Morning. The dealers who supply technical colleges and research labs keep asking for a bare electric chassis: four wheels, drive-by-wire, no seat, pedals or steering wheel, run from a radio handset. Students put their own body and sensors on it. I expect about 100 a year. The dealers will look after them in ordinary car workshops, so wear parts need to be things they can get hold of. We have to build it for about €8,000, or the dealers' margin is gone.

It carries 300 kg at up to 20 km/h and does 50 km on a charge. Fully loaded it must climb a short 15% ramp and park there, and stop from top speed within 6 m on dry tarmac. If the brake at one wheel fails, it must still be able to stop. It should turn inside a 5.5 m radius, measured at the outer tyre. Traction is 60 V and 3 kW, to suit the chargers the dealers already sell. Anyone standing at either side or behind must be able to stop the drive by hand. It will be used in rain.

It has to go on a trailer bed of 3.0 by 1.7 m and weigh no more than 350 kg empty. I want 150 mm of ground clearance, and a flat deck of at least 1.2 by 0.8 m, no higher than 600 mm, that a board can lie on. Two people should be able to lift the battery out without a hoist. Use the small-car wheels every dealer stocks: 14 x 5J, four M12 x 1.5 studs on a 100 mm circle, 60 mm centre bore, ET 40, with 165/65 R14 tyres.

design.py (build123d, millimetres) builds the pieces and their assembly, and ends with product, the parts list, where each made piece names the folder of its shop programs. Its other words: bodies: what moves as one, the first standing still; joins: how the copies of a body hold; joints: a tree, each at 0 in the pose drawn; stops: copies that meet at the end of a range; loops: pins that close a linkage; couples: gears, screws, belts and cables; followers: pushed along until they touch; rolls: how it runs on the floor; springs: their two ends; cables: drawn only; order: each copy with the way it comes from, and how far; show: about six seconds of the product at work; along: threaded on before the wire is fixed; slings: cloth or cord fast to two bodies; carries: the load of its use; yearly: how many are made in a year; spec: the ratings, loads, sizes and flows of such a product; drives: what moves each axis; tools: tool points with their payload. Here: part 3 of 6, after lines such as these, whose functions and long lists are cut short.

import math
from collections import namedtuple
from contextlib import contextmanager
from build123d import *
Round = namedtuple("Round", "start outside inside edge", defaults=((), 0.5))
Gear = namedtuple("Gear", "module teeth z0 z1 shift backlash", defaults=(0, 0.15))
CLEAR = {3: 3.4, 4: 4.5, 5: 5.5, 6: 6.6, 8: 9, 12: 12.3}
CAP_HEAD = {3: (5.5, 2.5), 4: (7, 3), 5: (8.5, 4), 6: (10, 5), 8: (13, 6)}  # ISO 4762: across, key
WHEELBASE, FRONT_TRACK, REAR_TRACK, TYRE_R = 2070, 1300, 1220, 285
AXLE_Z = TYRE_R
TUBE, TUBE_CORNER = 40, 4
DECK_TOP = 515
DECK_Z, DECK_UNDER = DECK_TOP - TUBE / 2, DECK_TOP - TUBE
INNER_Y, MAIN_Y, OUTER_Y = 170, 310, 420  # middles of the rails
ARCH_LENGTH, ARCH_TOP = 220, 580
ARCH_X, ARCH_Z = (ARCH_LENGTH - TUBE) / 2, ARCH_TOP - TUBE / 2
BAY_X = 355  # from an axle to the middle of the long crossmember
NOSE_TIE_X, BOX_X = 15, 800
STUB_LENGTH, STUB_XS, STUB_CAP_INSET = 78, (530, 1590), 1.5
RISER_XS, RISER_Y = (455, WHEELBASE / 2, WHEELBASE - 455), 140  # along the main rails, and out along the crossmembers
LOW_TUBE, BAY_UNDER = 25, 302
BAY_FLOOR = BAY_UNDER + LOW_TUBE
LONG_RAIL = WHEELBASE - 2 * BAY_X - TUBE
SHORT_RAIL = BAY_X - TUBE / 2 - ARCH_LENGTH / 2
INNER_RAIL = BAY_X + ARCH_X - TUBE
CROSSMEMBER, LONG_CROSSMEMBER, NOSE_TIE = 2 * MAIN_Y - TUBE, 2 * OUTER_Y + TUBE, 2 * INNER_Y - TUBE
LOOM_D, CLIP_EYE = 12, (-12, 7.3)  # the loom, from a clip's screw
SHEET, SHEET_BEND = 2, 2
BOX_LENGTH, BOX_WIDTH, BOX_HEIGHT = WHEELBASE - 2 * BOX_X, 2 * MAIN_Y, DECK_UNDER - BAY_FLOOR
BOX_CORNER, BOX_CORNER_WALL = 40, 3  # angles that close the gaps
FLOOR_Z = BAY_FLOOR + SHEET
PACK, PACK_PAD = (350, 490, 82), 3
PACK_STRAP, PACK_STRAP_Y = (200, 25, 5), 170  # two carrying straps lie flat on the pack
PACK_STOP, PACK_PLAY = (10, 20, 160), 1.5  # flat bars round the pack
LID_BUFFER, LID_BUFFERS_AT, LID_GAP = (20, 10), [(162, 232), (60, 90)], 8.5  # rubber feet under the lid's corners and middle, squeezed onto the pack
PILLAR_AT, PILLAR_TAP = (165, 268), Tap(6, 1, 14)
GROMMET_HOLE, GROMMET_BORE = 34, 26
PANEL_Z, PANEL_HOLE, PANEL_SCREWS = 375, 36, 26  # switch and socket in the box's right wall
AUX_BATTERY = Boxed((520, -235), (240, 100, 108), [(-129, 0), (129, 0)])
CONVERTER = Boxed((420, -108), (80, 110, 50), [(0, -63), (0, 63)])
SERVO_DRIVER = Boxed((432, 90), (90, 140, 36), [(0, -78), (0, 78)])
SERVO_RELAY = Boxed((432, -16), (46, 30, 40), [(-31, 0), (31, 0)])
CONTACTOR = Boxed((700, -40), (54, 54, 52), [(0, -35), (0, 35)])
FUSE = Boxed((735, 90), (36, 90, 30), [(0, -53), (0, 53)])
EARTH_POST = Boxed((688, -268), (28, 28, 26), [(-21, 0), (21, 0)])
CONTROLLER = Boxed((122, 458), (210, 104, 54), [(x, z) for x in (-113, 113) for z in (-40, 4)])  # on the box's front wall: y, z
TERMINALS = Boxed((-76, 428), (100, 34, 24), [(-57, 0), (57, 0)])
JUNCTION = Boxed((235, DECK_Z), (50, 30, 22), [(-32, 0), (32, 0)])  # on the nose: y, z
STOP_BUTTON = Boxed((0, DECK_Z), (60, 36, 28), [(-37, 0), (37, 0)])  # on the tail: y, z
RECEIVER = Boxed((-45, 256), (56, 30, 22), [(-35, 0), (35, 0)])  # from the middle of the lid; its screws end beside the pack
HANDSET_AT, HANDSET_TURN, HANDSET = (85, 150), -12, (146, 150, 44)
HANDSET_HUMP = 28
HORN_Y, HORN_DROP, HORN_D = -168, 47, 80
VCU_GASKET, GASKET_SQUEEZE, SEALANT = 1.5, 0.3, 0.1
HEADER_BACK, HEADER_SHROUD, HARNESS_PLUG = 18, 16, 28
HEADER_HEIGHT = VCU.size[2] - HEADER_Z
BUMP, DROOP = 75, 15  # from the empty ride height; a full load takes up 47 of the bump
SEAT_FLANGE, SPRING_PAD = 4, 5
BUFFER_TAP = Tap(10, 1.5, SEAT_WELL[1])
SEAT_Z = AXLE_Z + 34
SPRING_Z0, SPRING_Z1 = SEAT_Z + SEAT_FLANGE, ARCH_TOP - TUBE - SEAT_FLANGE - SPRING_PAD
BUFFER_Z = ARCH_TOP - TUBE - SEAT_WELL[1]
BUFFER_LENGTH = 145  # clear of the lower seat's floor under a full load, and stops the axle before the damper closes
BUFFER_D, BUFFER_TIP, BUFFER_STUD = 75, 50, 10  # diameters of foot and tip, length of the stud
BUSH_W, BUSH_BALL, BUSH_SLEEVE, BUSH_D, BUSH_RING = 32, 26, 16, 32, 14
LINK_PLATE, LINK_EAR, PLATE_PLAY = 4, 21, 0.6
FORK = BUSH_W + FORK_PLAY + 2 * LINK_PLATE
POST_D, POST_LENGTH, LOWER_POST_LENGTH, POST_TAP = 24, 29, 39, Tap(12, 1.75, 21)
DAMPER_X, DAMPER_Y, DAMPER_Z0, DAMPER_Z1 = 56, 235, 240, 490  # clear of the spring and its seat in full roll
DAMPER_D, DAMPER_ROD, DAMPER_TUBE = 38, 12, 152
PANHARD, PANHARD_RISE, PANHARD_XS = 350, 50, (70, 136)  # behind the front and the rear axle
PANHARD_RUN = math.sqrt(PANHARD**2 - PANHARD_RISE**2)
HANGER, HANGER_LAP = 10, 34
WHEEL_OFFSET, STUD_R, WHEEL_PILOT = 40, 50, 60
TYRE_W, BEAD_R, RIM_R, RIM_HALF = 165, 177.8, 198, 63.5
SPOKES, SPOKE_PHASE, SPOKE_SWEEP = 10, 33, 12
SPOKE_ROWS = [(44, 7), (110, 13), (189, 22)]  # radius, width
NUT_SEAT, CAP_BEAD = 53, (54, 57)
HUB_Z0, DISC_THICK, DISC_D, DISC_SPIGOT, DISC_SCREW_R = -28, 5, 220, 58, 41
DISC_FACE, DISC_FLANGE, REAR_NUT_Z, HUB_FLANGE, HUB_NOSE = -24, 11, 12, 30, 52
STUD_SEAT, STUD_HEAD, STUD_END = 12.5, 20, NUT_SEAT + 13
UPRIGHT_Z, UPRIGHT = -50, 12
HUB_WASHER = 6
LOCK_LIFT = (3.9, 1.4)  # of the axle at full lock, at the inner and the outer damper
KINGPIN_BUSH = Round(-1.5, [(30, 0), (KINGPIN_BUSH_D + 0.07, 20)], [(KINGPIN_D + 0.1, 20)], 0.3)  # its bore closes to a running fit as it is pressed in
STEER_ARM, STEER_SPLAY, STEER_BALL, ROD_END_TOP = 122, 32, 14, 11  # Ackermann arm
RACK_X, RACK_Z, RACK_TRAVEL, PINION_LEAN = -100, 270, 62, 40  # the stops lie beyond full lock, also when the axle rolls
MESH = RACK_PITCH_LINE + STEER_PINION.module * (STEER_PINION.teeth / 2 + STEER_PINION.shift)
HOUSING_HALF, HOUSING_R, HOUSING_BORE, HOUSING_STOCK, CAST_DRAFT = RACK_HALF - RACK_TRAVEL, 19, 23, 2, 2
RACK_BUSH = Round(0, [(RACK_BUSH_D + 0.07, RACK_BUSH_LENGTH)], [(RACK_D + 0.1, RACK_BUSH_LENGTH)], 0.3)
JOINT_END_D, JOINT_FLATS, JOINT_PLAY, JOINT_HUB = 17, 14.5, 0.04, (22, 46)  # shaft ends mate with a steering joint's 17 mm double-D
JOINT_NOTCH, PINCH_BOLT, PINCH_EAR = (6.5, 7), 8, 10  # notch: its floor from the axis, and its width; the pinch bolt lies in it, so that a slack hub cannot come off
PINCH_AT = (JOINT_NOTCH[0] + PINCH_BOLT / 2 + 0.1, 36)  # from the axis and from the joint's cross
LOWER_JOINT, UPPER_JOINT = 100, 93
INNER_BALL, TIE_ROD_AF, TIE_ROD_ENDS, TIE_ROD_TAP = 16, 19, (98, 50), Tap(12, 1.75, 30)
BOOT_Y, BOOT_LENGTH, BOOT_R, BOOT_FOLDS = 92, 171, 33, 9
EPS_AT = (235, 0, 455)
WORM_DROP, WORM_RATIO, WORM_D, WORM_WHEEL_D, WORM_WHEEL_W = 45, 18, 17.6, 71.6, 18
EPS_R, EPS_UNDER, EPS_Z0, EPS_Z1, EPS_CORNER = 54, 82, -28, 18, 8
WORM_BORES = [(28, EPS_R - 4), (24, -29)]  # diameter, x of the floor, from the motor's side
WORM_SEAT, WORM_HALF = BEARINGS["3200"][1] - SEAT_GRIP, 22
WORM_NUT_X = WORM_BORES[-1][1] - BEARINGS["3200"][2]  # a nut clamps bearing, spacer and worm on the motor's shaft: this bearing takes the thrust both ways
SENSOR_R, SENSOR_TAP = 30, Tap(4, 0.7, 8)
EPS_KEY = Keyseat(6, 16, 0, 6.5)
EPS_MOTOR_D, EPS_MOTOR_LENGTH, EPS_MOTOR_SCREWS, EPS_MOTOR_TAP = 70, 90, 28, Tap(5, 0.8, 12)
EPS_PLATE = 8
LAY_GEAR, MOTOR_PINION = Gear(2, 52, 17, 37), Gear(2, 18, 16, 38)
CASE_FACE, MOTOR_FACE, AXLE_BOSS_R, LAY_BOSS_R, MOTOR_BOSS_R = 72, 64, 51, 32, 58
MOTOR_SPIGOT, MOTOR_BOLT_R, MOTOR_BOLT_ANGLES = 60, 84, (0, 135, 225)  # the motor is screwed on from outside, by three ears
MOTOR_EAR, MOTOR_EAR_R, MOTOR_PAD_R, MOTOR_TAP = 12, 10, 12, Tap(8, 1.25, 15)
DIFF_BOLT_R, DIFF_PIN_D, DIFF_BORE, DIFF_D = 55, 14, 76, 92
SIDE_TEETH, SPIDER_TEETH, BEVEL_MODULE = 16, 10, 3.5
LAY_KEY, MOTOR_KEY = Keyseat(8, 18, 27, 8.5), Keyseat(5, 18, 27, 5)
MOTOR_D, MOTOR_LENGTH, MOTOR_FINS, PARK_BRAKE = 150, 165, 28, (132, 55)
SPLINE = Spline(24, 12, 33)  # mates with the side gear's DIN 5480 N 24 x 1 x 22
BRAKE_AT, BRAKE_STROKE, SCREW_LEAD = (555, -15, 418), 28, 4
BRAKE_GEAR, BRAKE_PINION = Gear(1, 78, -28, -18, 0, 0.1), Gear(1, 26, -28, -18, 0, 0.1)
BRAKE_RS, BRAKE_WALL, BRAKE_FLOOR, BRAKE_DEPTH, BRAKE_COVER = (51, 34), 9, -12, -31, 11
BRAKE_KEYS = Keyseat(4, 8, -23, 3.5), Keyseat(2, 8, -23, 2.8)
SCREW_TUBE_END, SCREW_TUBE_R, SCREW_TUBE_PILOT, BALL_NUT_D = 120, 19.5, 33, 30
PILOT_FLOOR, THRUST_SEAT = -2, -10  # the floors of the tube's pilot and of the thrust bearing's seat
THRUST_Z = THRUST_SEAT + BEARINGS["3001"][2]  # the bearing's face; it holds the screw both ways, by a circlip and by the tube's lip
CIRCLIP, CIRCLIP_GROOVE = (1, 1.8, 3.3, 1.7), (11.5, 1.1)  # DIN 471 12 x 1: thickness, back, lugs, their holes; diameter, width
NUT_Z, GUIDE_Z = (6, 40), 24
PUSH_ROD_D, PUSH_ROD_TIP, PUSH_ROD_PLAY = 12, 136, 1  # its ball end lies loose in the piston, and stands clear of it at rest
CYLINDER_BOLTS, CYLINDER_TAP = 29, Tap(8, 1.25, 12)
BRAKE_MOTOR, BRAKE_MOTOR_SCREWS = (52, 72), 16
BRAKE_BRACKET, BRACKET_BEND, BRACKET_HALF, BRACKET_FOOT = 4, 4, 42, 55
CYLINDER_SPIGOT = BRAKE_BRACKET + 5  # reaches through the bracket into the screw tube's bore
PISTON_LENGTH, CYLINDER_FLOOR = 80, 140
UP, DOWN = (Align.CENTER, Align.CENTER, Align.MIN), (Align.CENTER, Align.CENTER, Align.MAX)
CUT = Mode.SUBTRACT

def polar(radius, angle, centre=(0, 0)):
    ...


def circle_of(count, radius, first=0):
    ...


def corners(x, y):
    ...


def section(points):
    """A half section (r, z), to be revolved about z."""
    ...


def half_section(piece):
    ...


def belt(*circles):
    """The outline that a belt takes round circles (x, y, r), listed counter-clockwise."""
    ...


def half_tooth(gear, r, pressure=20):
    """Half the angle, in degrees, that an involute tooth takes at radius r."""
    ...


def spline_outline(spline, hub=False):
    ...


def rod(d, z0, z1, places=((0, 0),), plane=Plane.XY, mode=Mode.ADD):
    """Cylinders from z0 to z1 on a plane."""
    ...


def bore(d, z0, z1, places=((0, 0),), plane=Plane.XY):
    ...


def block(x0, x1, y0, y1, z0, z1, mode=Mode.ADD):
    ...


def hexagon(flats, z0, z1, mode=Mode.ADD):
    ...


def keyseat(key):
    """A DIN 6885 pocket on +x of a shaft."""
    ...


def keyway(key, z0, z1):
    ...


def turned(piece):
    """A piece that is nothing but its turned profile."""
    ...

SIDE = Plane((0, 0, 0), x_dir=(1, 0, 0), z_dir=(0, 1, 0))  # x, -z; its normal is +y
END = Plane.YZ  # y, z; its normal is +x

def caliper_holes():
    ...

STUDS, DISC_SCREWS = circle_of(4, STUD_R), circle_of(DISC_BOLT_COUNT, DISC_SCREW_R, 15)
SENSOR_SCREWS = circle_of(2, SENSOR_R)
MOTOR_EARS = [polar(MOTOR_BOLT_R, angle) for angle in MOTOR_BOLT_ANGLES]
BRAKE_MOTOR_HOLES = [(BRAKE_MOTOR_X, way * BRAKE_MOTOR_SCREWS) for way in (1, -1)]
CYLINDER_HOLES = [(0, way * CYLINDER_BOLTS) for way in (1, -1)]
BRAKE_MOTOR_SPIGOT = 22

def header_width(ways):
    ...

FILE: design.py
def make_rim():
    def flank(turn, way):
        sweeps = (SPOKE_SWEEP, 0.55 * SPOKE_SWEEP, 0)
        return [polar(r, turn + sweep + way * math.degrees(w / 2 / r)) for (r, w), sweep in zip(SPOKE_ROWS, sweeps)]

    pitch = 360 / SPOKES
    left, right = flank(0, 1), flank(pitch, -1)
    with BuildPart() as part:
        with BuildSketch(Plane.XZ):
            with BuildLine():
                face = ThreePointArc((WHEEL_PILOT / 2 + 0.05, 70), (115, 86), (193, 80))
                Polyline(face @ 1, (172, 54), (100, 62), (70, WHEEL_OFFSET), (WHEEL_PILOT / 2 + 0.05, WHEEL_OFFSET), face @ 0)
            make_face()
        revolve(axis=Axis.Z)
        with BuildSketch() as window:
            with BuildLine():
                ThreePointArc(*left)
                ThreePointArc(*right)
                ThreePointArc(left[2], polar(SPOKE_ROWS[2][0], pitch / 2), right[2])
                ThreePointArc(left[0], polar(SPOKE_ROWS[0][0] - 6, pitch / 2 + SPOKE_SWEEP), right[0])
            make_face()
        window = extrude(amount=100, mode=Mode.PRIVATE)
        add([window.rotate(Axis.Z, SPOKE_PHASE + k * pitch) for k in range(SPOKES)], mode=CUT)
        revolve(section([(WHEEL_PILOT / 2 + 0.05, WHEEL_OFFSET), (72, WHEEL_OFFSET), (68, 58), (WHEEL_PILOT / 2 + 0.05, 58)]), Axis.Z)
        revolve(section([(RIM_R, -75), (RIM_R, -69.5), (190, -RIM_HALF), (BEAD_R, -RIM_HALF), (BEAD_R, -42), (172, -32), (172, -2), (160, 10), (160, 32), (BEAD_R, 44),
                         (BEAD_R, RIM_HALF), (190, RIM_HALF), (RIM_R, 69.5), (RIM_R, 79), (196, 81), (188, 81), (186, 73), (171, 67), (170, 47), (155, 36), (155, 8),
                         (167, -4), (167, -34), (172, -44), (172, -69), (188, -70), (192, -75)]), Axis.Z)
        bore(13.5, WHEEL_OFFSET, 90, STUDS)
        bore(28, NUT_SEAT + 4, 90, STUDS)
        bore(WHEEL_PILOT + 1.5, *CAP_BEAD)
        with Locations(*[(x, y, NUT_SEAT - 3) for x, y in STUDS]):
            Cone(6.5, 6.5 + 7 * math.tan(math.radians(30)), 7, align=UP, mode=CUT)
        bore(11.3, 40, 72, plane=VALVE_PLANE)
    return part.part


VALVE_PLANE = Plane((*polar(182, SPOKE_PHASE + 56), 0), x_dir=(*polar(1, SPOKE_PHASE + 146), 0), z_dir=(*polar(-0.35, SPOKE_PHASE + 56), 1))


def make_valve():
    return turned(Round(40, [(11.3, 56), (8, 68), (9.5, 78)], edge=1))


def make_centre_cap():
    """Six fingers snap into the groove of the wheel's bore."""
    r, (low, high) = WHEEL_PILOT / 2, CAP_BEAD
    with BuildPart() as part:
        revolve(section([(0, 74), (22, 73), (r - 0.05, 70), (r - 0.05, high), (r + 0.55, high - 0.8), (r - 0.4, low), (r - 1.5, low), (r - 1.5, 69), (21, 71), (0, 72)]), Axis.Z)
        with BuildSketch(Plane.XY.offset(low)):
            with PolarLocations(r, 6):
                Rectangle(10, 18)
        extrude(amount=69 - low, mode=CUT)
    return part.part


def make_wheel_stud():
    return turned(Round(HUB_FLANGE - 4, [(STUD_HEAD, HUB_FLANGE), (STUD_SEAT + 0.06, WHEEL_OFFSET - 1), (12, STUD_END)]))


def make_wheel_nut():
    """With a 60 degree seat."""
    with BuildPart() as part:
        with Locations((0, 0, -2)):
            Cone(6.5 + math.tan(math.radians(30)), 6.5 + 6 * math.tan(math.radians(30)), 5, align=UP)
        hexagon(19, 4.2, 16)
        revolve(section([(0, 3), (9.4, 3), (9.4, 17), (8, 20), (4, 22), (0, 22.5)]), Axis.Z)
        bore(12, -2, 17)
    return part.part


CALIPER_PORT = (104, 0, UPRIGHT_Z - 26)


def make_brake_caliper():
    """Left-hand two-piston caliper with its pads, about the wheel's axis; +y is up."""
    inner = UPRIGHT_Z - 12
    with BuildPart() as part:
        with BuildSketch(Plane.XY.offset(inner)):
            with Locations((105, 0)):
                RectangleRounded(46, 80, 14)
        extrude(amount=56)
        for x, y in caliper_holes():
            extrude(belt((x, y, 11), (98, y / 2, 14)).moved(Pos(0, 0, inner)), 12)
        rod(40, inner - 5, inner + 60, [(104, 0)])
        rod(12, CALIPER_PORT[2], inner, [CALIPER_PORT[:2]])
        rod(7, inner - 12, inner, [(116, 28)])  # bleed nipple
        bore(DISC_D + 6, DISC_FACE - DISC_THICK - 0.3, DISC_FACE + 0.3)
        bore(CLEAR[8], inner, UPRIGHT_Z, caliper_holes())
    return part.part


def make_right_brake_caliper():
    """The other hand, so that its bleed nipple is on top too."""
    left = make_brake_caliper()
    with BuildPart() as part:
        mirror(left, Plane.XZ)
    return part.part


# ======================================================================== Bought: suspension and steering joints
def make_kingpin_bush():
    return turned(KINGPIN_BUSH)


def make_rack_bush():
    return turned(RACK_BUSH)


def make_bush_ball():
    with BuildPart() as part:
        Sphere(BUSH_BALL / 2)
        revolve(half_section(Round(-BUSH_W / 2, [(BUSH_SLEEVE + 2, BUSH_W / 2)])), Axis.Z)
        bore(12.1, -BUSH_W, BUSH_W)
    return part.part


def make_bush_ring():
    with BuildPart() as part:
        Cylinder(BUSH_D / 2 + 0.025, BUSH_RING)
        Sphere(BUSH_BALL / 2 + 0.04, mode=CUT)
    return part.part


def damper_eye():
    rod(36, -BUSH_RING / 2, BUSH_RING / 2, plane=SIDE)
    Sphere(BUSH_BALL / 2 + 0.04, rotation=(90, 0, 0), mode=CUT)


def make_damper_tube():
    """From its lower eye up."""
    with BuildPart() as part:
        revolve(section([(0, 15), (7, 15), (7, 19), (DAMPER_D / 2, 26), (DAMPER_D / 2, DAMPER_TUBE - 2), (DAMPER_D / 2 - 2, DAMPER_TUBE), (DAMPER_ROD / 2 + 0.05, DAMPER_TUBE),
                         (DAMPER_ROD / 2 + 0.05, DAMPER_TUBE - 12), (16, DAMPER_TUBE - 12), (16, 30), (0, 30)]), Axis.Z)
        damper_eye()
    return part.part


def make_damper_rod():
    """From its upper eye down to the piston."""
    piston = DAMPER_Z1 - DAMPER_Z0 + DROOP + 3 - (DAMPER_TUBE - 12)
    with BuildPart() as part:
        rod(DAMPER_ROD, -piston, -15)
        rod(31.9, -piston - 10, -piston)
        damper_eye()
    return part.part


def make_buffer():
    """Solid, conical bump stop on an M10 stud."""
    with BuildPart() as part:
        Cone(BUFFER_D / 2, BUFFER_TIP / 2, BUFFER_LENGTH, align=UP)
        rod(BUFFER_TAP.d, -BUFFER_STUD, 0)
    return part.part


def make_inner_joint_socket():
    with BuildPart() as part:
        revolve(half_section(Round(-16, [(12, 0), (28, INNER_BALL + 6)], edge=1)), Axis.Z)
        with Locations((0, 0, INNER_BALL)):
            Sphere(10.04, mode=CUT)
    return part.part


def make_inner_joint_stud():
    with BuildPart() as part:
        Sphere(10)
        revolve(half_section(Round(0, [(10, 24), (12, TIE_ROD_ENDS[0] + 24)], edge=1)), Axis.Z)
    return part.part


def make_rod_end_housing():
    """About its ball; the shank lies along x."""
    with BuildPart() as part:
        revolve(half_section(Round(-6, [(34, 6)], edge=1)), Axis.Z)
        rod(14, 12, 34, plane=END)
        rod(12, 34, TIE_ROD_ENDS[1] + 24, plane=END)
        Sphere(BUSH_BALL / 2 + 0.04, mode=CUT)
    return part.part


def make_rod_end_ball():
    """With a long sleeve below and a short one above."""
    with BuildPart() as part:
        Sphere(BUSH_BALL / 2)
        rod(BUSH_SLEEVE + 2, -STEER_BALL, ROD_END_TOP)
        block(-BUSH_BALL, BUSH_BALL, -BUSH_BALL, BUSH_BALL, ROD_END_TOP, BUSH_BALL, CUT)
        bore(12.1, -STEER_BALL, ROD_END_TOP)
    return part.part


def make_rack_boot():
    shoulder = BOOT_LENGTH - 23
    folds = [(BOOT_R - 6 * (k % 2 == 0), 18 + k * (shoulder - 30) / (2 * BOOT_FOLDS)) for k in range(2 * BOOT_FOLDS + 1)]
    outside = [(HOUSING_R + 2, 0), (HOUSING_R + 2, 14), *folds, (28, shoulder), (24, shoulder + 8), (14, shoulder + 11), (8, shoulder + 15), (8, BOOT_LENGTH)]
    inside = [(r - 2, z - (1.5 if shoulder < z < shoulder + 15 else 0)) for r, z in outside]
    with BuildPart() as part:
        revolve(section(outside + inside[::-1]), Axis.Z)
    return part.part


def fork():
    """Half a universal joint: its pins lie along x through the origin, its shaft along +z."""
    for way in (1, -1):
        rod(14, way * 12, way * 17, plane=END)
        block(way * 12, way * 17, -7, 7, 0, JOINT_HUB[0])
    block(-17, 17, -7, 7, JOINT_HUB[0] - 3, JOINT_HUB[0] + 3)
    bore(8.06, -17, 17, plane=END)


def make_joint_hub():
    """Slit between two ears; the pinch bolt's thread is in the one on -y."""
    x, z = PINCH_AT
    with BuildPart() as part:
        fork()
        rod(26, JOINT_HUB[0] - 2, JOINT_HUB[1])
        block(0, x + PINCH_BOLT, -PINCH_EAR, PINCH_EAR, z - PINCH_BOLT, JOINT_HUB[1])
        with BuildSketch(Plane.XY.offset(JOINT_HUB[0])):
            Circle(JOINT_END_D / 2)
            Rectangle(JOINT_END_D + 1, JOINT_FLATS, mode=Mode.INTERSECT)
        extrude(amount=JOINT_HUB[1], mode=CUT)
        block(0, 2 * JOINT_END_D, -1, 1, JOINT_HUB[0] + 4, JOINT_HUB[1], CUT)
        bore(PINCH_BOLT, -PINCH_EAR - 3, 0, [(x, -z)], SIDE)
        bore(PINCH_BOLT + 0.4, 0, PINCH_EAR, [(x, -z)], SIDE)
        bore(CAP_HEAD[PINCH_BOLT][0] + 1, PINCH_EAR, PINCH_EAR + 4, [(x, -z)], SIDE)
    return part.part


def make_joint_cross():
    with BuildPart() as part:
        Box(14, 14, 12)
        for plane in (END, SIDE):
            rod(11, -11.95, 11.95, plane=plane)
            rod(8, -17, 17, plane=plane)
    return part.part


def make_shaft_sleeve():
    with BuildPart() as part:
        fork()
        rod(23, JOINT_HUB[0] - 2, 125)
        hexagon(14.08, 30, 125, CUT)
    return part.part


def make_slip_shaft():
    with BuildPart() as part:
        fork()
        rod(23, JOINT_HUB[0] - 2, 50)
        hexagon(14, 50, 150)
    return part.part


# ======================================================================== Bought: motors and drive parts
def make_steering_motor():
    """Magnet can with both end shields; its face is z = 0."""
    with BuildPart() as part:
        revolve(half_section(Round(-4, [(WORM_BORES[0][0] - 0.04, 0), (EPS_MOTOR_D, EPS_MOTOR_LENGTH), (26, EPS_MOTOR_LENGTH + 5)],
                                   [(10.06, 10), (44, EPS_MOTOR_LENGTH - 8), (10.06, EPS_MOTOR_LENGTH), (0, EPS_MOTOR_LENGTH + 5)], 1.5)), Axis.Z)
        block(-10, 10, -42, -30, 8, 26)  # lead socket
        bore(CLEAR[5], 0, EPS_MOTOR_LENGTH, circle_of(2, EPS_MOTOR_SCREWS))
    return part.part


def make_steering_armature():
    with BuildPart() as part:
        revolve(half_section(Round(-2 * EPS_R + 1, [(8, WORM_NUT_X + 1 - EPS_R), (10, WORM_HALF - EPS_R), (14, -4.5), (10, 10.2), (22, 26), (43, 74),
                                                      (18, EPS_MOTOR_LENGTH - 8.2), (10, EPS_MOTOR_LENGTH - 1)], edge=0.3)), Axis.Z)
        block(4, 6, -6, 6, WORM_NUT_X + 1 - EPS_R, WORM_HALF - EPS_R, CUT)  # drives the worm
    return part.part


def make_worm():
    """Worm and wheel are bought as a matched pair, and run in the maker's own housing; their teeth are not drawn"""
    with BuildPart() as part:
        rod(WORM_D, -WORM_HALF, WORM_HALF)
        with BuildSketch():
            Circle(5.02)
            with Locations((4.02, 0)):
                Rectangle(4, 12, align=(Align.MIN, Align.CENTER), mode=CUT)
        extrude(amount=WORM_HALF, both=True, mode=CUT)
    return part.part


def make_worm_wheel():
    half = WORM_WHEEL_W / 2
    with BuildPart() as part:
        revolve(half_section(Round(-half, [(WORM_WHEEL_D, half)], [(20, half)], 1)), Axis.Z)
        keyway(EPS_KEY, -half, half)
    return part.part

def make_angle_sensor():
    with BuildPart() as part:
        rod(48, 0, 12)
        with BuildSketch():
            SlotCenterToCenter(2 * SENSOR_R, 11)
        extrude(amount=4)
        block(-8, 8, -36, -20, 0, 12)  # socket
        bore(26.4, 0, 12)
        bore(CLEAR[4], 0, 4, SENSOR_SCREWS)
    return part.part


def make_motor_housing():
    """Finned housing with both end shields and the terminal box; its face is z = 0."""
    with BuildPart() as part:
        revolve(half_section(Round(-8, [(MOTOR_SPIGOT - 0.04, 0), (MOTOR_D - 6, 18), (MOTOR_D - 20, MOTOR_LENGTH - 16), (MOTOR_D - 6, MOTOR_LENGTH)],
                                   [(22.4, 2), (47, 18), (120, MOTOR_LENGTH - 18), (47, MOTOR_LENGTH - 4), (22.4, MOTOR_LENGTH)], 1)), Axis.Z)
        with BuildSketch(Plane.XY.offset(18)):
            with PolarLocations(MOTOR_D / 2 - 6, MOTOR_FINS):
                Rectangle(12, 3.5)
        extrude(amount=MOTOR_LENGTH - 34)
        block(-28, 28, 62, 92, 50, 120)
        with BuildSketch():
            for angle in MOTOR_BOLT_ANGLES:
                with Locations(polar(MOTOR_BOLT_R - MOTOR_EAR_R, angle)):
                    SlotCenterToCenter(2 * MOTOR_EAR_R, 2 * MOTOR_EAR_R, rotation=angle)
        extrude(amount=MOTOR_EAR)
        bore(CLEAR[8], 0, MOTOR_EAR, MOTOR_EARS)
    return part.part


def make_motor_stator():
    """Twelve wound teeth."""
    with BuildPart() as part:
        with BuildSketch(Plane.XY.offset(45)):
            Circle(60)
            Circle(36, mode=CUT)
            with PolarLocations(42, 12):
                Rectangle(18, 3, mode=CUT)
        extrude(amount=75)
        for z in (45, 120):
            with BuildSketch(Plane.XY.offset(z)):
                with PolarLocations(46, 12, 15):
                    RectangleRounded(16, 17, 5)
            extrude(amount=14, both=True)
    return part.part


def make_motor_rotor():
    end = MOTOR_PINION.z0 - MOTOR_FACE + 0.5
    with BuildPart() as part:
        revolve(half_section(Round(end, [(16.01, MOTOR_PINION.z1 - MOTOR_FACE), (20, 18), (26, 45), (70.6, 120), (26, MOTOR_LENGTH - 18), (20, MOTOR_LENGTH + 14)])), Axis.Z)
        keyseat(MOTOR_KEY._replace(z=MOTOR_KEY.z - MOTOR_FACE))
        bore(6, end, end + 18)
    return part.part


def make_parking_brake():
    """Spring-applied magnet body, open for the friction disc."""
    d, length = PARK_BRAKE
    return turned(Round(0, [(d, length)], [(110, 14.3), (30, length - 4), (0, length)], 1.5))


def make_bevel_gear(count, mate, back):
    """Straight bevel gear of the differential, with its apex at the origin and its back on +z."""
    cone, slope = BEVEL_MODULE * math.hypot(count, mate) / 2, math.atan2(count, mate)
    gear = Gear(BEVEL_MODULE, count / math.cos(slope), 0, 0, 0, 0.35)
    pitch_r = gear.module * gear.teeth / 2
    along, up = Vector(math.sin(slope), 0, math.cos(slope)), Vector(math.cos(slope), 0, -math.sin(slope))
    flank = [polar(r, half_tooth(gear, r, 25)) for r in (pitch_r + BEVEL_MODULE * h for h in (-1.2, -0.5, 0, 0.4, 0.8))]
    outline = [along * cone + up * (x - pitch_r) + Vector(0, way * y, 0) for way in (1, -1) for x, y in flank[::way]]
    tooth = Solid.make_loft([Wire.make_polygon([p * size for p in outline]) for size in (0.71, 0.99)], ruled=True)
    root = along * cone - up * BEVEL_MODULE
    heel, spline = root - up * 4, spline_outline(SPLINE, hub=True)
    with BuildPart() as part:
        revolve(section([(0, 0.7 * root.Z), (0.7 * root.X, 0.7 * root.Z), (root.X, root.Z), (heel.X, heel.Z), (back[0], heel.Z), back, (0, back[1])]), Axis.Z)
        add([tooth.rotate(Axis.Z, k * 360 / count) for k in range(count)])
        if count == SIDE_TEETH:
            extrude(spline, SPLINE.z1, dir=(0, 0, 1), mode=CUT)
        else:
            bore(DIFF_PIN_D + 0.06, 0, back[1])
    return part.part


def make_brake_motor():
    d, length = BRAKE_MOTOR
    with BuildPart() as part:
        revolve(half_section(Round(-3, [(BRAKE_MOTOR_SPIGOT - 0.04, 0), (d, length - 14), (d - 10, length)], [(8.06, 10), (35, length - 18), (8.06, length - 6), (0, length)], 1)), Axis.Z)
        block(-6, 6, 18, 30, length - 13, length - 2)  # socket
        bore(4, 0, 9, [(0, y) for _, y in BRAKE_MOTOR_HOLES])
    return part.part


def make_brake_armature():
    length = BRAKE_MOTOR[1]
    with BuildPart() as part:
        revolve(half_section(Round(BRAKE_PINION.z0, [(7.97, -1), (8, 10.2), (16, 18), (34, length - 18.2), (8, length - 7)])), Axis.Z)
        keyseat(BRAKE_KEYS[1])
    return part.part


def make_ball_screw():
    groove, width = CIRCLIP_GROOVE
    with BuildPart() as part:
        revolve(half_section(Round(BRAKE_DEPTH - 6.5, [(8.005, BRAKE_DEPTH + 1), (11.97, THRUST_SEAT - width), (groove, THRUST_SEAT), (12.01, THRUST_Z), (16, 72)])), Axis.Z)
        keyseat(BRAKE_KEYS[0])
    return part.part


def make_ball_nut():
    with BuildPart() as part:
        revolve(half_section(Round(NUT_Z[0], [(BALL_NUT_D, NUT_Z[1]), (24, NUT_Z[1] + 9)], [(16.08, NUT_Z[1] + 9)])), Axis.Z)
        bore(5, -BALL_NUT_D, -8.6, [(0, GUIDE_Z)], END)
        block(-BALL_NUT_D, -14, -6, 6, GUIDE_Z - 6, GUIDE_Z + 6, CUT)
    return part.part


CYLINDER_OUTLETS = (65, 125)


def make_master_cylinder():
    """19.05 tandem cylinder; its flange is on z = 0, its reservoir on +x."""
    with BuildPart() as part:
        with BuildSketch():
            SlotCenterToCenter(2 * CYLINDER_BOLTS, 22, rotation=90)
            Circle(21)
        extrude(amount=10)
        revolve(half_section(Round(-CYLINDER_SPIGOT, [(BALL_NUT_D, 1)])), Axis.Z)
        rod(32, 10, 150)
        for z in CYLINDER_OUTLETS:
            rod(20, 0, 23, [(0, z)], END)  # reservoir feeds
            rod(16, -24, 0, [(0, z)], END)  # M10 x 1 outlets
        bore(19.05, 0, CYLINDER_FLOOR)
        bore(16, -CYLINDER_SPIGOT, 0)
        bore(CLEAR[8], 0, 10, CYLINDER_HOLES)
    return part.part


def make_cylinder_piston():
    return turned(Round(0, [(19, PISTON_LENGTH)], [(PUSH_ROD_D + 2, PUSH_ROD_TIP + PUSH_ROD_PLAY - SCREW_TUBE_END - BRAKE_BRACKET), (0, PISTON_LENGTH)]))


def make_reservoir():
    with BuildPart() as part:
        with Locations((43, 0, 98)):
            Box(40, 56, 112)
        fillet(part.edges(), 9)
        rod(34, 60, 66, [(0, 130)], END)
    return part.part


def make_reservoir_cap():
    with BuildPart() as part:
        revolve(half_section(Round(0, [(44, 12)], edge=2)), Axis.Z)
        with PolarLocations(23, 12):
            Cylinder(2, 12, align=UP, mode=CUT)
    return part.part


# ======================================================================== Bought: electrics
def boxed(unit, corner=4):
    """A case standing on z = 0, with a foot for each screw."""
    length, width, height = unit.size
    with BuildSketch() as body:
        RectangleRounded(length, width, corner)
    extrude(body.sketch, height)
    with BuildSketch() as ears:
        for x, y in unit.feet:
            with Locations((x, y)):
                RectangleRounded(*((20, 14) if abs(x) > length / 2 else (14, 20)), 3)
                Circle(CLEAR[4] / 2, mode=CUT)
    extrude(ears.sketch, 2)


def ribs(unit, count, depth):
    """Cooling grooves along x in a case's top."""
    length, width, height = unit.size
    with BuildSketch(Plane.XY.offset(height)) as grooves:
        with GridLocations(0, (width - 8) / count, 1, count):
            Rectangle(length - 6, (width - 8) / count / 2)
    extrude(grooves.sketch, -depth, mode=CUT)


def make_traction_battery():
    with BuildPart() as part:
        Box(*PACK, align=UP)
        fillet(part.edges().filter_by(Axis.Z), 8)
        rod(18, -PACK[0] / 2 - 14, 0, [(y, 36) for y in PACK_POSTS], END)
        length, width, high = PACK_STRAP
        for y in (-PACK_STRAP_Y, PACK_STRAP_Y):
            block(-length / 2, length / 2, y - width / 2, y + width / 2, PACK[2], PACK[2] + high)
            block(width - length / 2, length / 2 - width, y - width, y + width, PACK[2], PACK[2] + high - 2, CUT)
    return part.part


PACK_POSTS = (60, 110, -20)  # minus, plus, charge and CAN socket


def make_auxiliary_battery():
    with BuildPart() as part:
        boxed(AUX_BATTERY, 8)
        rod(14, 0, AUX_BATTERY.size[2] + 8, AUX_POSTS)
    return part.part


AUX_POSTS = [(-95, 25), (95, 25)]  # plus, minus
FUSE_STUDS, FUSE_STUD_TOP = [(14, 0), (32, 0), (50, 0)], 24  # 100, 40 and 20 A


def make_fuse_block():
    """Clamps on the auxiliary battery's plus post"""
    with BuildPart() as part:
        block(-14, 62, -17, 17, 0, 18)
        fillet(part.edges().filter_by(Axis.Z), 4)
        rod(8, 0, FUSE_STUD_TOP, FUSE_STUDS)
        bore(14, 0, 8)
    return part.part


def make_converter():
    with BuildPart() as part:
        boxed(CONVERTER)
        ribs(CONVERTER, 12, 6)
        block(0, CONVERTER.size[0] / 2 + 8, -24, 24, 10, 26)  # socket
    return part.part


def make_servo_driver():
    with BuildPart() as part:
        boxed(SERVO_DRIVER)
        ribs(SERVO_DRIVER, 14, 8)
        for way in (1, -1):
            block(0, way * (SERVO_DRIVER.size[0] / 2 + 8), -36, 36, 8, 24)  # sockets
    return part.part


RELAY_STUDS = [(-11, 0), (11, 0)]  # in, out


def make_servo_relay():
    with BuildPart() as part:
        boxed(SERVO_RELAY)
        rod(10, 0, SERVO_RELAY.size[2] + 8, RELAY_STUDS)
        block(0, SERVO_RELAY.size[0] / 2 + 3, -12, -4, 22, 34)  # coil socket
    return part.part


def make_contactor():
    with BuildPart() as part:
        boxed(CONTACTOR, 26)
        rod(12, 0, CONTACTOR.size[2] + 10, [(0, -14), (0, 14)])
        block(-34, 0, -8, 8, 12, 24)  # coil socket
    return part.part


def make_main_fuse():
    with BuildPart() as part:
        boxed(FUSE)
        rod(12, 0, FUSE.size[2] + 8, [(0, -30), (0, 30)])
        rod(8, 0, FUSE.size[2] + 8)  # 15 A outlet
    return part.part


def make_earth_post():
    with BuildPart() as part:
        boxed(EARTH_POST, 13)
        hexagon(13, 0, EARTH_POST.size[2] + 7)
    return part.part


CONTROLLER_GLANDS, END_PLATE, END_SCREWS = (-22, 26), 2, (46, 21)


def make_motor_controller():
    with BuildPart() as part:
        boxed(CONTROLLER, 2)
        ribs(CONTROLLER, 4, 2)
        for way in (1, -1):
            with BuildSketch(Plane.YZ):
                with Locations((way * CONTROLLER.size[1] / 2, CONTROLLER.size[2] / 2)):
                    with GridLocations(0, 9, 1, 5):
                        Rectangle(12, 4)
            extrude(amount=CONTROLLER.size[0] / 2 - 3, both=True, mode=CUT)
        length, width, height = CONTROLLER.size
        for way in (1, -1):  # end plates, each with four screws
            block(way * (length / 2 - END_PLATE), way * length / 2, -width / 2 - 1, width / 2 + 1, 0, height + 1)
            rod(6, 0, way * (length / 2 + 2), [(y, height / 2 + z) for y, z in corners(*END_SCREWS)], END)
        rod(22, 0, length / 2 + 10, [(y, 32) for y in CONTROLLER_GLANDS], END)
    return part.part


TERMINAL_POSTS = [(20 * k, 0) for k in range(-2, 3)]


def make_terminal_block():
    with BuildPart() as part:
        boxed(TERMINALS, 2)
        with BuildSketch(Plane.XY.offset(10)):
            with Locations(*TERMINAL_POSTS):
                Rectangle(17, TERMINALS.size[1])
        extrude(amount=TERMINALS.size[2], mode=CUT)
        rod(9, 0, 20, TERMINAL_POSTS)
    return part.part


def make_header(ways):
    """Stands on the board, and faces +y from the outside of the case's wall; its pins are not drawn"""
    half = header_width(ways) / 2
    with BuildPart() as part:
        block(-half, half, -HEADER_BACK, HEADER_SHROUD, 0, HEADER_HEIGHT)
        block(-half - 3, half + 3, SEALANT, 2, -3, HEADER_HEIGHT)
        block(2 - half, half - 2, 2, HEADER_SHROUD, 2, HEADER_HEIGHT - 2, CUT)
        block(4, 6, 2, HEADER_SHROUD, 2, 3.5)  # key
    return part.part


def make_harness_plug(ways):
    """As it sits in its header."""
    half = header_width(ways) / 2
    with BuildPart() as part:
        block(-half, half, HEADER_SHROUD, HARNESS_PLUG, 0, HEADER_HEIGHT)
        fillet(part.edges().filter_by(Axis.Y), 3)
        block(2.1 - half, half - 2.1, 2, HEADER_SHROUD, 2.1, HEADER_HEIGHT - 2.1)
        block(3.9, 6.1, 2, HEADER_SHROUD, 2, 3.6, CUT)
        block(-5, 5, HEADER_SHROUD - 8, HARNESS_PLUG - 2, HEADER_HEIGHT, HEADER_HEIGHT + 2)  # latch
    return part.part


def make_junction_box():
    with BuildPart() as part:
        boxed(JUNCTION)
    return part.part


def make_receiver():
    with BuildPart() as part:
        boxed(RECEIVER)
        block(-8, 8, -21, 0, 4, 14)  # socket
        rod(4, 0, 70, [(22, 8)])  # aerial
    return part.part


def make_handset():
    """Radio handset, lying on its back."""
    width, length, height = HANDSET
    top = HANDSET_HUMP + height
    with BuildPart() as part:
        with BuildSketch(Plane.XY.offset(HANDSET_HUMP)):
            RectangleRounded(width, length, 18)
        extrude(amount=height)
        fillet(part.edges().filter_by(Plane.XY), 8)
        block(-45, 45, -45, 55, 0, HANDSET_HUMP)
        block(-38, 38, -62, -6, top - 1.5, top, CUT)  # display
        bore(46, top - 3, top, [(-42, 38), (42, 38)])
        for x in (-42, 42):
            with Locations((x, 38, top - 3)):
                Cone(16, 3, 10, align=UP)
        rod(7, top, top + 30, [(-42, 38), (42, 38)])
        rod(4, top - 6, top + 26, [(x, 68) for x in (-56, -36, 36, 56)])
    return part.part


def make_horn():
    """Disc horn on its strap; the strap's hole is the origin."""
    with BuildPart() as part:
        revolve(section([(0, -18), (24, -18), (26, -2), (HORN_D / 2, 2), (HORN_D / 2, 9), (34, 12), (30, 9), (16, 12), (15, 18), (5, 18), (5, 22), (0, 22)]).moved(Pos(0, -HORN_DROP - 8, 0)),
                Axis((0, -HORN_DROP - 8, 0), (0, 0, 1)))
        block(-8, 8, -30, 8, 0, 2)
        bore(CLEAR[4], 0, 2)
    return part.part


def panel_unit():
    """Flange on z = 0 and body behind it."""
    with BuildSketch() as flange:
        SlotCenterToCenter(2 * PANEL_SCREWS, 14)
        Circle(21)
    extrude(flange.sketch, 2)
    rod(PANEL_HOLE - 1, -36, 0)
    bore(CLEAR[4], 0, 2, circle_of(2, PANEL_SCREWS))


def make_stop_button():
    """Mushroom head on a slim case."""
    with BuildPart() as part:
        boxed(STOP_BUTTON)
        revolve(section([(r, z + STOP_BUTTON.size[2]) for r, z in ((0, 0), (11, 0), (11, 14), (20, 16), (20, 22), (12, 27), (0, 28))]), Axis.Z)
    return part.part


def make_isolator():
    with BuildPart() as part:
        panel_unit()
        rod(34, 2, 14)
        block(-5, 5, -20, 20, 14, 30)
    return part.part


def make_charge_socket():
    with BuildPart() as part:
        panel_unit()
        rod(36, 2, 12)
        bore(28, -10, 12)
        rod(5, -10, 6, circle_of(3, 8))
    return part.part


def make_lid_buffer():
    d, height = LID_BUFFER
    with BuildPart() as part:
        Cone(0.42 * d, d / 2, height, align=DOWN)
    return part.part


def make_grommet():
    return turned(Round(-3, [(GROMMET_HOLE + 4, 0), (GROMMET_HOLE, SHEET), (GROMMET_HOLE + 6, SHEET + 3)], [(GROMMET_BORE, SHEET + 3)]))


def make_loom_clip():
    """P-clip; the loom runs along x, below the screw."""
    with BuildPart() as part:
        rod(LOOM_D + 2.6, -6, 6, [CLIP_EYE], END)
        block(-6, 6, CLIP_EYE[0], 6, 0, 1.6)
        bore(LOOM_D + 0.6, -6, 6, [CLIP_EYE], END)
        bore(CLEAR[4], 0, 2)
    return part.part


def make_accessory_plug():
    """Hangs from its lead, which ends at the origin."""
    with BuildPart() as part:
        block(-7, 7, -15, 15, -40, -8)
        fillet(part.edges().filter_by(Axis.Z), 3)
        block(-5, 5, -9, 9, -8, 0)
        block(-10, -7, -3, 3, -34, -16)  # latch
        block(-4.5, 4.5, -12, 12, -40, -26, CUT)
    return part.part


# ======================================================================== Where each copy goes, what holds it, and in which order
PLACES, BODIES, JOINS, ORDER = {}, {"frame": []}, [], []
JOINTS, LOOPS, COUPLES, STOPS, SPRINGS, SLINGS, CABLES = [], [], [], [], [], [], []
BENCH = [(ORDER, "frame")]  # the list of steps being written, and the body that its copies belong to
X, Y, Z = Vector(1, 0, 0), Vector(0, 1, 0), Vector(0, 0, 1)
SIDES = {-1: "left", 1: "right"}
ENDS = {"front": (0, 1), "rear": (WHEELBASE, -1)}  # the axle's x, and the way from it to the bay


def at(point, z=Z, x=None):
    return Plane(point, x_dir=x, z_dir=z).location


def up(place, z):
    return place * Pos(0, 0, z)


def turned_over(place, z=0):
    return place * Pos(0, 0, z) * Rot(180, 0, 0)


def way_of(place, local=Z):
    return (place * Pos(local)).position - place.position


def listed(vector):
    return [round(v, 4) for v in vector]


def copy(piece, place, body=None, **joins):
    """Enters one copy and its joins, and gives its name."""
    PLACES.setdefault(piece, []).append(place)
    name = f"{piece}-{len(PLACES[piece])}"
    BODIES.setdefault(body or BENCH[-1][1], []).append(name)
    join(name, **joins)
    return name


def join(name, **joins):
    for how, others in joins.items():
        JOINS.extend([name, other, how] for other in ([others] if isinstance(others, str) else others))


def step(names, way, travel=60, **more):
    """way: the side that it comes from, or its straight moves from its place outward."""
    how = {"path": [listed(move) for move in way]} if isinstance(way, list) else {"from": listed(way), "travel": travel}
    BENCH[-1][0].append({"put": list(names), **how, **more})
    return names


def put(piece, place, way=None, travel=60, body=None, **joins):
    """One copy in one step; unless told otherwise it comes from its own +z."""
    return step([copy(piece, place, body, **joins)], way or way_of(place), travel)[0]


def put_round(piece, place, spots, draw):
    """Screws round a tube: the upper ones come down beside it, the lower ones up."""
    for way in (Z, -Z):
        seats = [place * Pos(x, y) for x, y in spots if way_of(place, Vector(x, y)).dot(way) > 0]
        step([copy(piece, seat) for seat in seats], [way_of(place) * draw, way * 150])


def put_all(piece, place, spots, travel=60, body=None, back=False, **joins):
    return step([copy(piece, place * Pos(x, y), body, **joins) for x, y in spots], way_of(place, -Z if back else Z), travel)


@contextmanager
def group(name, way, travel=60, body=None, **more):
    """What is put inside is built aside, and then goes in as one."""
    BENCH.append(([], body or BENCH[-1][1]))
    yield
    ORDER.append({"group": name, "steps": BENCH.pop()[0]})
    step(["@" + name], way, travel, **more)


def joint(name, kind, on, moves, point, axis, **more):
    JOINTS.append({"name": name, "type": kind, "on": on, "moves": moves, "at": listed(point), "axis": listed(axis), **more})


def loop(first, second, point, axis, **more):
    LOOPS.append({"between": [first, second], "at": listed(point), "axis": listed(axis), **more})


def couple(follows, drive, ratio, between, **more):
    COUPLES.append({"follows": follows, "drive": drive, "ratio": ratio, "between": between, **more})


def bearing(size, place, way, shaft=None, housing=None, inner=None, outer=None, travel=40):
    """Both rings in one step, pressed on the shaft and into the housing where these are named."""
    return step([copy(f"Bearing {size} inner", place, inner, press=shaft or []), copy(f"Bearing {size} outer", place, outer, press=housing or [])], way, travel)


def lengthwise(x, y, length, z=DECK_Z):
    side = math.copysign(1, y)
    return at((x + side * length / 2, y, z), -side * X, Z)


def crosswise(x, length, z=DECK_Z, across=-Z):
    return at((x, -length / 2, z), Y, across)


def standing(x, y, thick, inward, z=AXLE_Z):
    """For a plate in a lengthwise plane, with its middle at y."""
    return at((x, y + inward * thick / 2, z), -inward * Y, inward * X)


# ---- Frame: MIG-welded in a jig, then powder-coated
long_cross, main_rail, inner_rail, end_cross, upper_seat, upper_post, short_rail, arch_top = {}, {}, {}, {}, {}, {}, {}, {}
long_cross["front"] = put("Long crossmember", crosswise(BAY_X, LONG_CROSSMEMBER), Z)
outer_rail = {}
for s in SIDES:
    main_rail[s] = put("Main rail", lengthwise(WHEELBASE / 2, s * MAIN_Y, LONG_RAIL), Z, weld=long_cross["front"])
    outer_rail[s] = put("Outer rail", lengthwise(WHEELBASE / 2, s * OUTER_Y, LONG_RAIL), Z, weld=long_cross["front"])
    for x in STUB_XS:
        place = at((x, s * (OUTER_Y + TUBE / 2), DECK_Z), s * Y, Z)
        stub = put("Stub", place, weld=outer_rail[s])
        put("Stub cap", up(place, STUB_LENGTH), weld=stub)
long_cross["rear"] = put("Long crossmember", crosswise(WHEELBASE - BAY_X, LONG_CROSSMEMBER), Z, weld=[*main_rail.values(), *outer_rail.values()])
mid_cross = [put("Crossmember", crosswise(x, CROSSMEMBER), Z, weld=main_rail.values()) for x in (BOX_X + TUBE / 2, WHEELBASE - BOX_X - TUBE / 2)]
for end, (x0, inward) in ENDS.items():
    for s in SIDES:
        inner_rail[end, s] = put("Inner rail", lengthwise(x0 + inward * (BAY_X - ARCH_X) / 2, s * INNER_Y, INNER_RAIL), Z, weld=long_cross[end])
        upper_post[end, s] = put("Damper post", at((x0 + inward * DAMPER_X, s * (INNER_Y + TUBE / 2), DAMPER_Z1), s * Y), weld=inner_rail[end, s])
    rails = [inner_rail[end, s] for s in SIDES]
    end_cross[end] = put("Nose crossmember" if end == "front" else "Tail crossmember", crosswise(x0 - inward * ARCH_X, CROSSMEMBER, across=-inward * Z), Z, weld=rails)
    for s in SIDES:
        short = short_rail[end, s] = put("Short rail", lengthwise(x0 + inward * (ARCH_LENGTH + SHORT_RAIL) / 2, s * MAIN_Y, SHORT_RAIL), Z, weld=long_cross[end])
        posts = [put("Arch post", at((x0 + way * ARCH_X, s * MAIN_Y, DECK_UNDER), Z, way * X), travel=130, weld=foot) for way, foot in ((inward, short), (-inward, end_cross[end]))]
        arch_top[end, s] = put("Arch top", lengthwise(x0, s * MAIN_Y, 2 * ARCH_X, ARCH_Z), Z, weld=posts)
        upper_seat[end, s] = put("Upper spring seat", at((x0, s * MAIN_Y, ARCH_TOP - TUBE), -Z), travel=90, weld=arch_top[end, s])
put("Nose tie", crosswise(NOSE_TIE_X, NOSE_TIE), Z, weld=[inner_rail["front", s] for s in SIDES])
risers = []
for s in SIDES:
    spots = [(BAY_X, OUTER_Y, long_cross["front"]), (WHEELBASE - BAY_X, OUTER_Y, long_cross["rear"]), *[(x, MAIN_Y, main_rail[s]) for x in RISER_XS],
             (BOX_X + TUBE / 2, RISER_Y, mid_cross[0]), (WHEELBASE - BOX_X - TUBE / 2, RISER_Y, mid_cross[1])]
    risers += [put("Riser", Pos(x, s * y, DECK_TOP), weld=tube) for x, y, tube in spots]

# The Panhard rods run from a hanger on the frame to a post on the other side of the axle.
PANHARD_PINS = {end: (Vector(ENDS[end][0] + x, side * INNER_Y, AXLE_Z + PANHARD_RISE), Vector(ENDS[end][0] + x, side * (INNER_Y - PANHARD_RUN), AXLE_Z))
                for end, x, side in (("front", PANHARD_XS[0], -1), ("rear", PANHARD_XS[1], 1))}
put("Front hanger", at(PANHARD_PINS["front"][0] + X * (BUSH_W / 2), X, Y), -Z, weld=inner_rail["front", -1])
put("Rear hanger", at(PANHARD_PINS["rear"][0] - X * (BUSH_W / 2 + HANGER), X, Y), weld=end_cross["rear"])
EPS, BRAKE = at(EPS_AT, -X, Y), at(BRAKE_AT, Y, Z)
put("Steering bracket", standing(EPS_AT[0], -EPS_R - EPS_PLATE / 2, EPS_PLATE, -1, EPS_AT[2]), -X, weld=long_cross["front"])

PLATE_YS = [MAIN_Y + way * (FORK - LINK_PLATE) / 2 for way in (-1, 1)]
with group("bay", -Z, 220):
    low_z, lower_rail, bay_post, lower_cross = BAY_UNDER + LOW_TUBE / 2, {}, {}, {}
    for end, (x0, inward) in ENDS.items():
        lower_cross[end] = put("Lower crossmember", crosswise(x0 + inward * BAY_X, CROSSMEMBER, low_z, X), Z) if end == "front" else None
        for s in SIDES:
            bay_post[end, s] = put("Bay post", at((x0 + inward * BAY_X, s * MAIN_Y, BAY_UNDER)), weld=lower_cross[end] or lower_rail[s])
            for y in PLATE_YS:
                put("Frame link plate", standing(x0, s * y, LINK_PLATE, inward), -inward * X, weld=bay_post[end, s])
            if end == "front":
                lower_rail[s] = put("Lower rail", at((BAY_X + TUBE / 2, s * MAIN_Y, low_z), X, Y), Z, weld=bay_post[end, s])
    lower_cross["rear"] = put("Lower crossmember", crosswise(WHEELBASE - BAY_X, CROSSMEMBER, low_z, -X), -Z, weld=[bay_post["rear", s] for s in SIDES])
    bearers = [put("Tray bearer", crosswise(x, CROSSMEMBER, low_z, X), Z, weld=lower_rail.values()) for x in (BRAKE_AT[0], BOX_X)]
    tray = put("Front tray", Pos(0, 0, BAY_FLOOR), travel=180, weld=[*lower_rail.values(), lower_cross["front"], *bearers])  # stitch welds
    box = put("Battery box", Pos(WHEELBASE / 2, 0, BAY_FLOOR), weld=[*lower_rail.values(), bearers[1]])
    for k, (x, y) in enumerate(corners(BOX_LENGTH / 2 + BOX_CORNER_WALL, BOX_WIDTH / 2 + BOX_CORNER_WALL)):
        put("Box corner", Pos(WHEELBASE / 2 + x, y, FLOOR_Z) * Rot(0, 0, 180 + 90 * k), travel=160, weld=box)
    put_all("Lid pillar", Pos(WHEELBASE / 2, 0, FLOOR_Z), corners(*PILLAR_AT), 160, weld=box)
    for way, half in ((X, PACK[0] / 2), (-X, PACK[0] / 2), (Y, PACK[1] / 2), (-Y, PACK[1] / 2)):
        middle, along = Vector(WHEELBASE / 2, 0, FLOOR_Z + PACK_STOP[1] / 2) + way * (half + PACK_PLAY + PACK_STOP[0] / 2), way.cross(Z)
        put("Battery stop", at(middle - along * (PACK_STOP[2] / 2), along, way), Z, 160, weld=box)
    brake_bracket = put("Brake bracket", at(up(BRAKE, SCREW_TUBE_END).position, Y, -X), Z, weld=tray)
    put("Brake gusset", at((BRAKE_AT[0] - BRAKE_BRACKET / 2, BRAKE_AT[1] + SCREW_TUBE_END + BRAKE_BRACKET, FLOOR_Z + BRAKE_BRACKET), X, Y), Y, weld=brake_bracket)
for (end, s), post in bay_post.items():
    join(post, weld=long_cross[end])
join(box, weld=main_rail.values())

# ---- Bump stops, spring pads and dampers hang from the frame before the axles go in
damper_low = {}
for end, (x0, inward) in ENDS.items():
    for s, side in SIDES.items():
        corner, top, low = f"{end} {side}", *(Vector(x0 + inward * DAMPER_X, s * DAMPER_Y, z) for z in (DAMPER_Z1, DAMPER_Z0))
        put("Spring pad", at((x0, s * MAIN_Y, SPRING_Z1 + SPRING_PAD), -Z), travel=90, glue=upper_seat[end, s])
        put("Bump stop", at((x0, s * MAIN_Y, BUFFER_Z), -Z), travel=90)
        step([copy("Damper ball", at(top, Y)), copy("Damper rod", Pos(top), f"{corner} damper rod"), copy("Damper tube", Pos(low), f"{corner} damper tube"),
              copy("Damper ball", at(low, Y), f"{end} axle")], -Z, 100)
        put("Bolt M12x50", at(top + Y * (s * BUSH_W / 2), s * Y), travel=140)
        joint(f"{corner} damper eye", "ball", "frame", f"{corner} damper rod", top, Y)
        joint(f"{corner} damper", "slide", f"{corner} damper rod", f"{corner} damper tube", low + Z * DAMPER_TUBE, Z, range=[-DROOP, BUMP], holds_by="load",
              after={f"{end} {SIDES[-s]} damper": 0})
        loop(f"{corner} damper tube", f"{end} axle", low, Y, type="ball")
        damper_low[end, s] = low


def ride(bump):
    return {f"front {side} damper": bump for side in SIDES.values()}


def at_lock(s):
    """Turned toward the side s, the wheels stay on the ground, and their leaning kingpins lift the axle."""
    return {"steering": s * 270, **{f"front {SIDES[side]} damper": lift for side, lift in zip((s, -s), LOCK_LIFT)}}


def spring_perch(end, s, piece, axle):
    """Two link plates slid onto the axle, with the damper's post and the spring's seat. Gauge sleeves keep the plates apart while they are welded."""
    x0, inward = ENDS[end]
    plates = [put(piece, standing(x0, s * y, LINK_PLATE, inward), s * Y, 290, weld=axle) for y in PLATE_YS]
    put("Lower damper post", at((x0 + inward * DAMPER_X, s * (DAMPER_Y + BUSH_W / 2 + LOWER_POST_LENGTH), DAMPER_Z0), -s * Y), weld=plates)
    put("Lower spring seat", Pos(x0, s * MAIN_Y, SEAT_Z), weld=plates)


def road_spring(end, s):
    x0 = ENDS[end][0]
    spring = put("Coil spring", Pos(x0, s * MAIN_Y, SPRING_Z0), travel=90)
    SPRINGS.append({"copy": spring, "from": [f"{end} axle", [x0, s * MAIN_Y, SPRING_Z0]], "to": ["frame", [x0, s * MAIN_Y, SPRING_Z1]]})


WHEELS = {(end, s): at((ENDS[end][0], s * track / 2, AXLE_Z), s * Y, X) for end, track in (("front", FRONT_TRACK), ("rear", REAR_TRACK)) for s in SIDES}


def dress_hub(piece, wheel):
    name = put(piece, wheel)
    for x, y in STUDS:
        put("Wheel stud", wheel * Pos(x, y), [way_of(wheel) * (HUB_FLANGE - STUD_END - 1), way_of(wheel, Vector(x, y))], press=name)
    put("Brake disc", up(wheel, DISC_FACE - DISC_THICK), way_of(wheel, -Z))
    put_all("Bolt M8x16", turned_over(wheel, DISC_FACE - DISC_THICK), [(x, -y) for x, y in DISC_SCREWS])  # class 10.9, at 34 N m: their grip holds 880 N m
    return name


def roller_bearing(place, housing, cone_body):
    step([copy("Bearing 30205 inner", place, cone_body), copy("Bearing 30205 outer", place, press=housing)], way_of(place, -Z), 40)


def close_hub(s, wheel, seat, shaft_body, carrier):
    """Washer and nut on the shaft's end, then the caliper."""
    put("Hub washer", up(wheel, seat), body=shaft_body)
    put("Lock nut M16", up(wheel, seat + HUB_WASHER), body=shaft_body)
    put("Brake caliper" if s < 0 else "Right brake caliper", wheel, X, 90, carrier)
    put_all("Cap screw M8x22", turned_over(wheel, UPRIGHT_Z - 12), caliper_holes(), 30, carrier)


# ---- Front axle with the rack. On both axles, screws that have no lock nut are set with thread locker.
lean = math.radians(PINION_LEAN)
PINION_WAY, MESH_WAY = Vector(math.sin(lean), 0, math.cos(lean)), Vector(-math.cos(lean), 0, math.sin(lean))
RACK = at((RACK_X, 0, RACK_Z), MESH_WAY, -Y)
PINION_AT = at(up(RACK, MESH).position, PINION_WAY, MESH_WAY)
LOWER_CROSS, UPPER_CROSS = up(PINION_AT, LOWER_JOINT).position, up(EPS, UPPER_JOINT).position
SHAFT_WAY = (UPPER_CROSS - LOWER_CROSS).normalized()
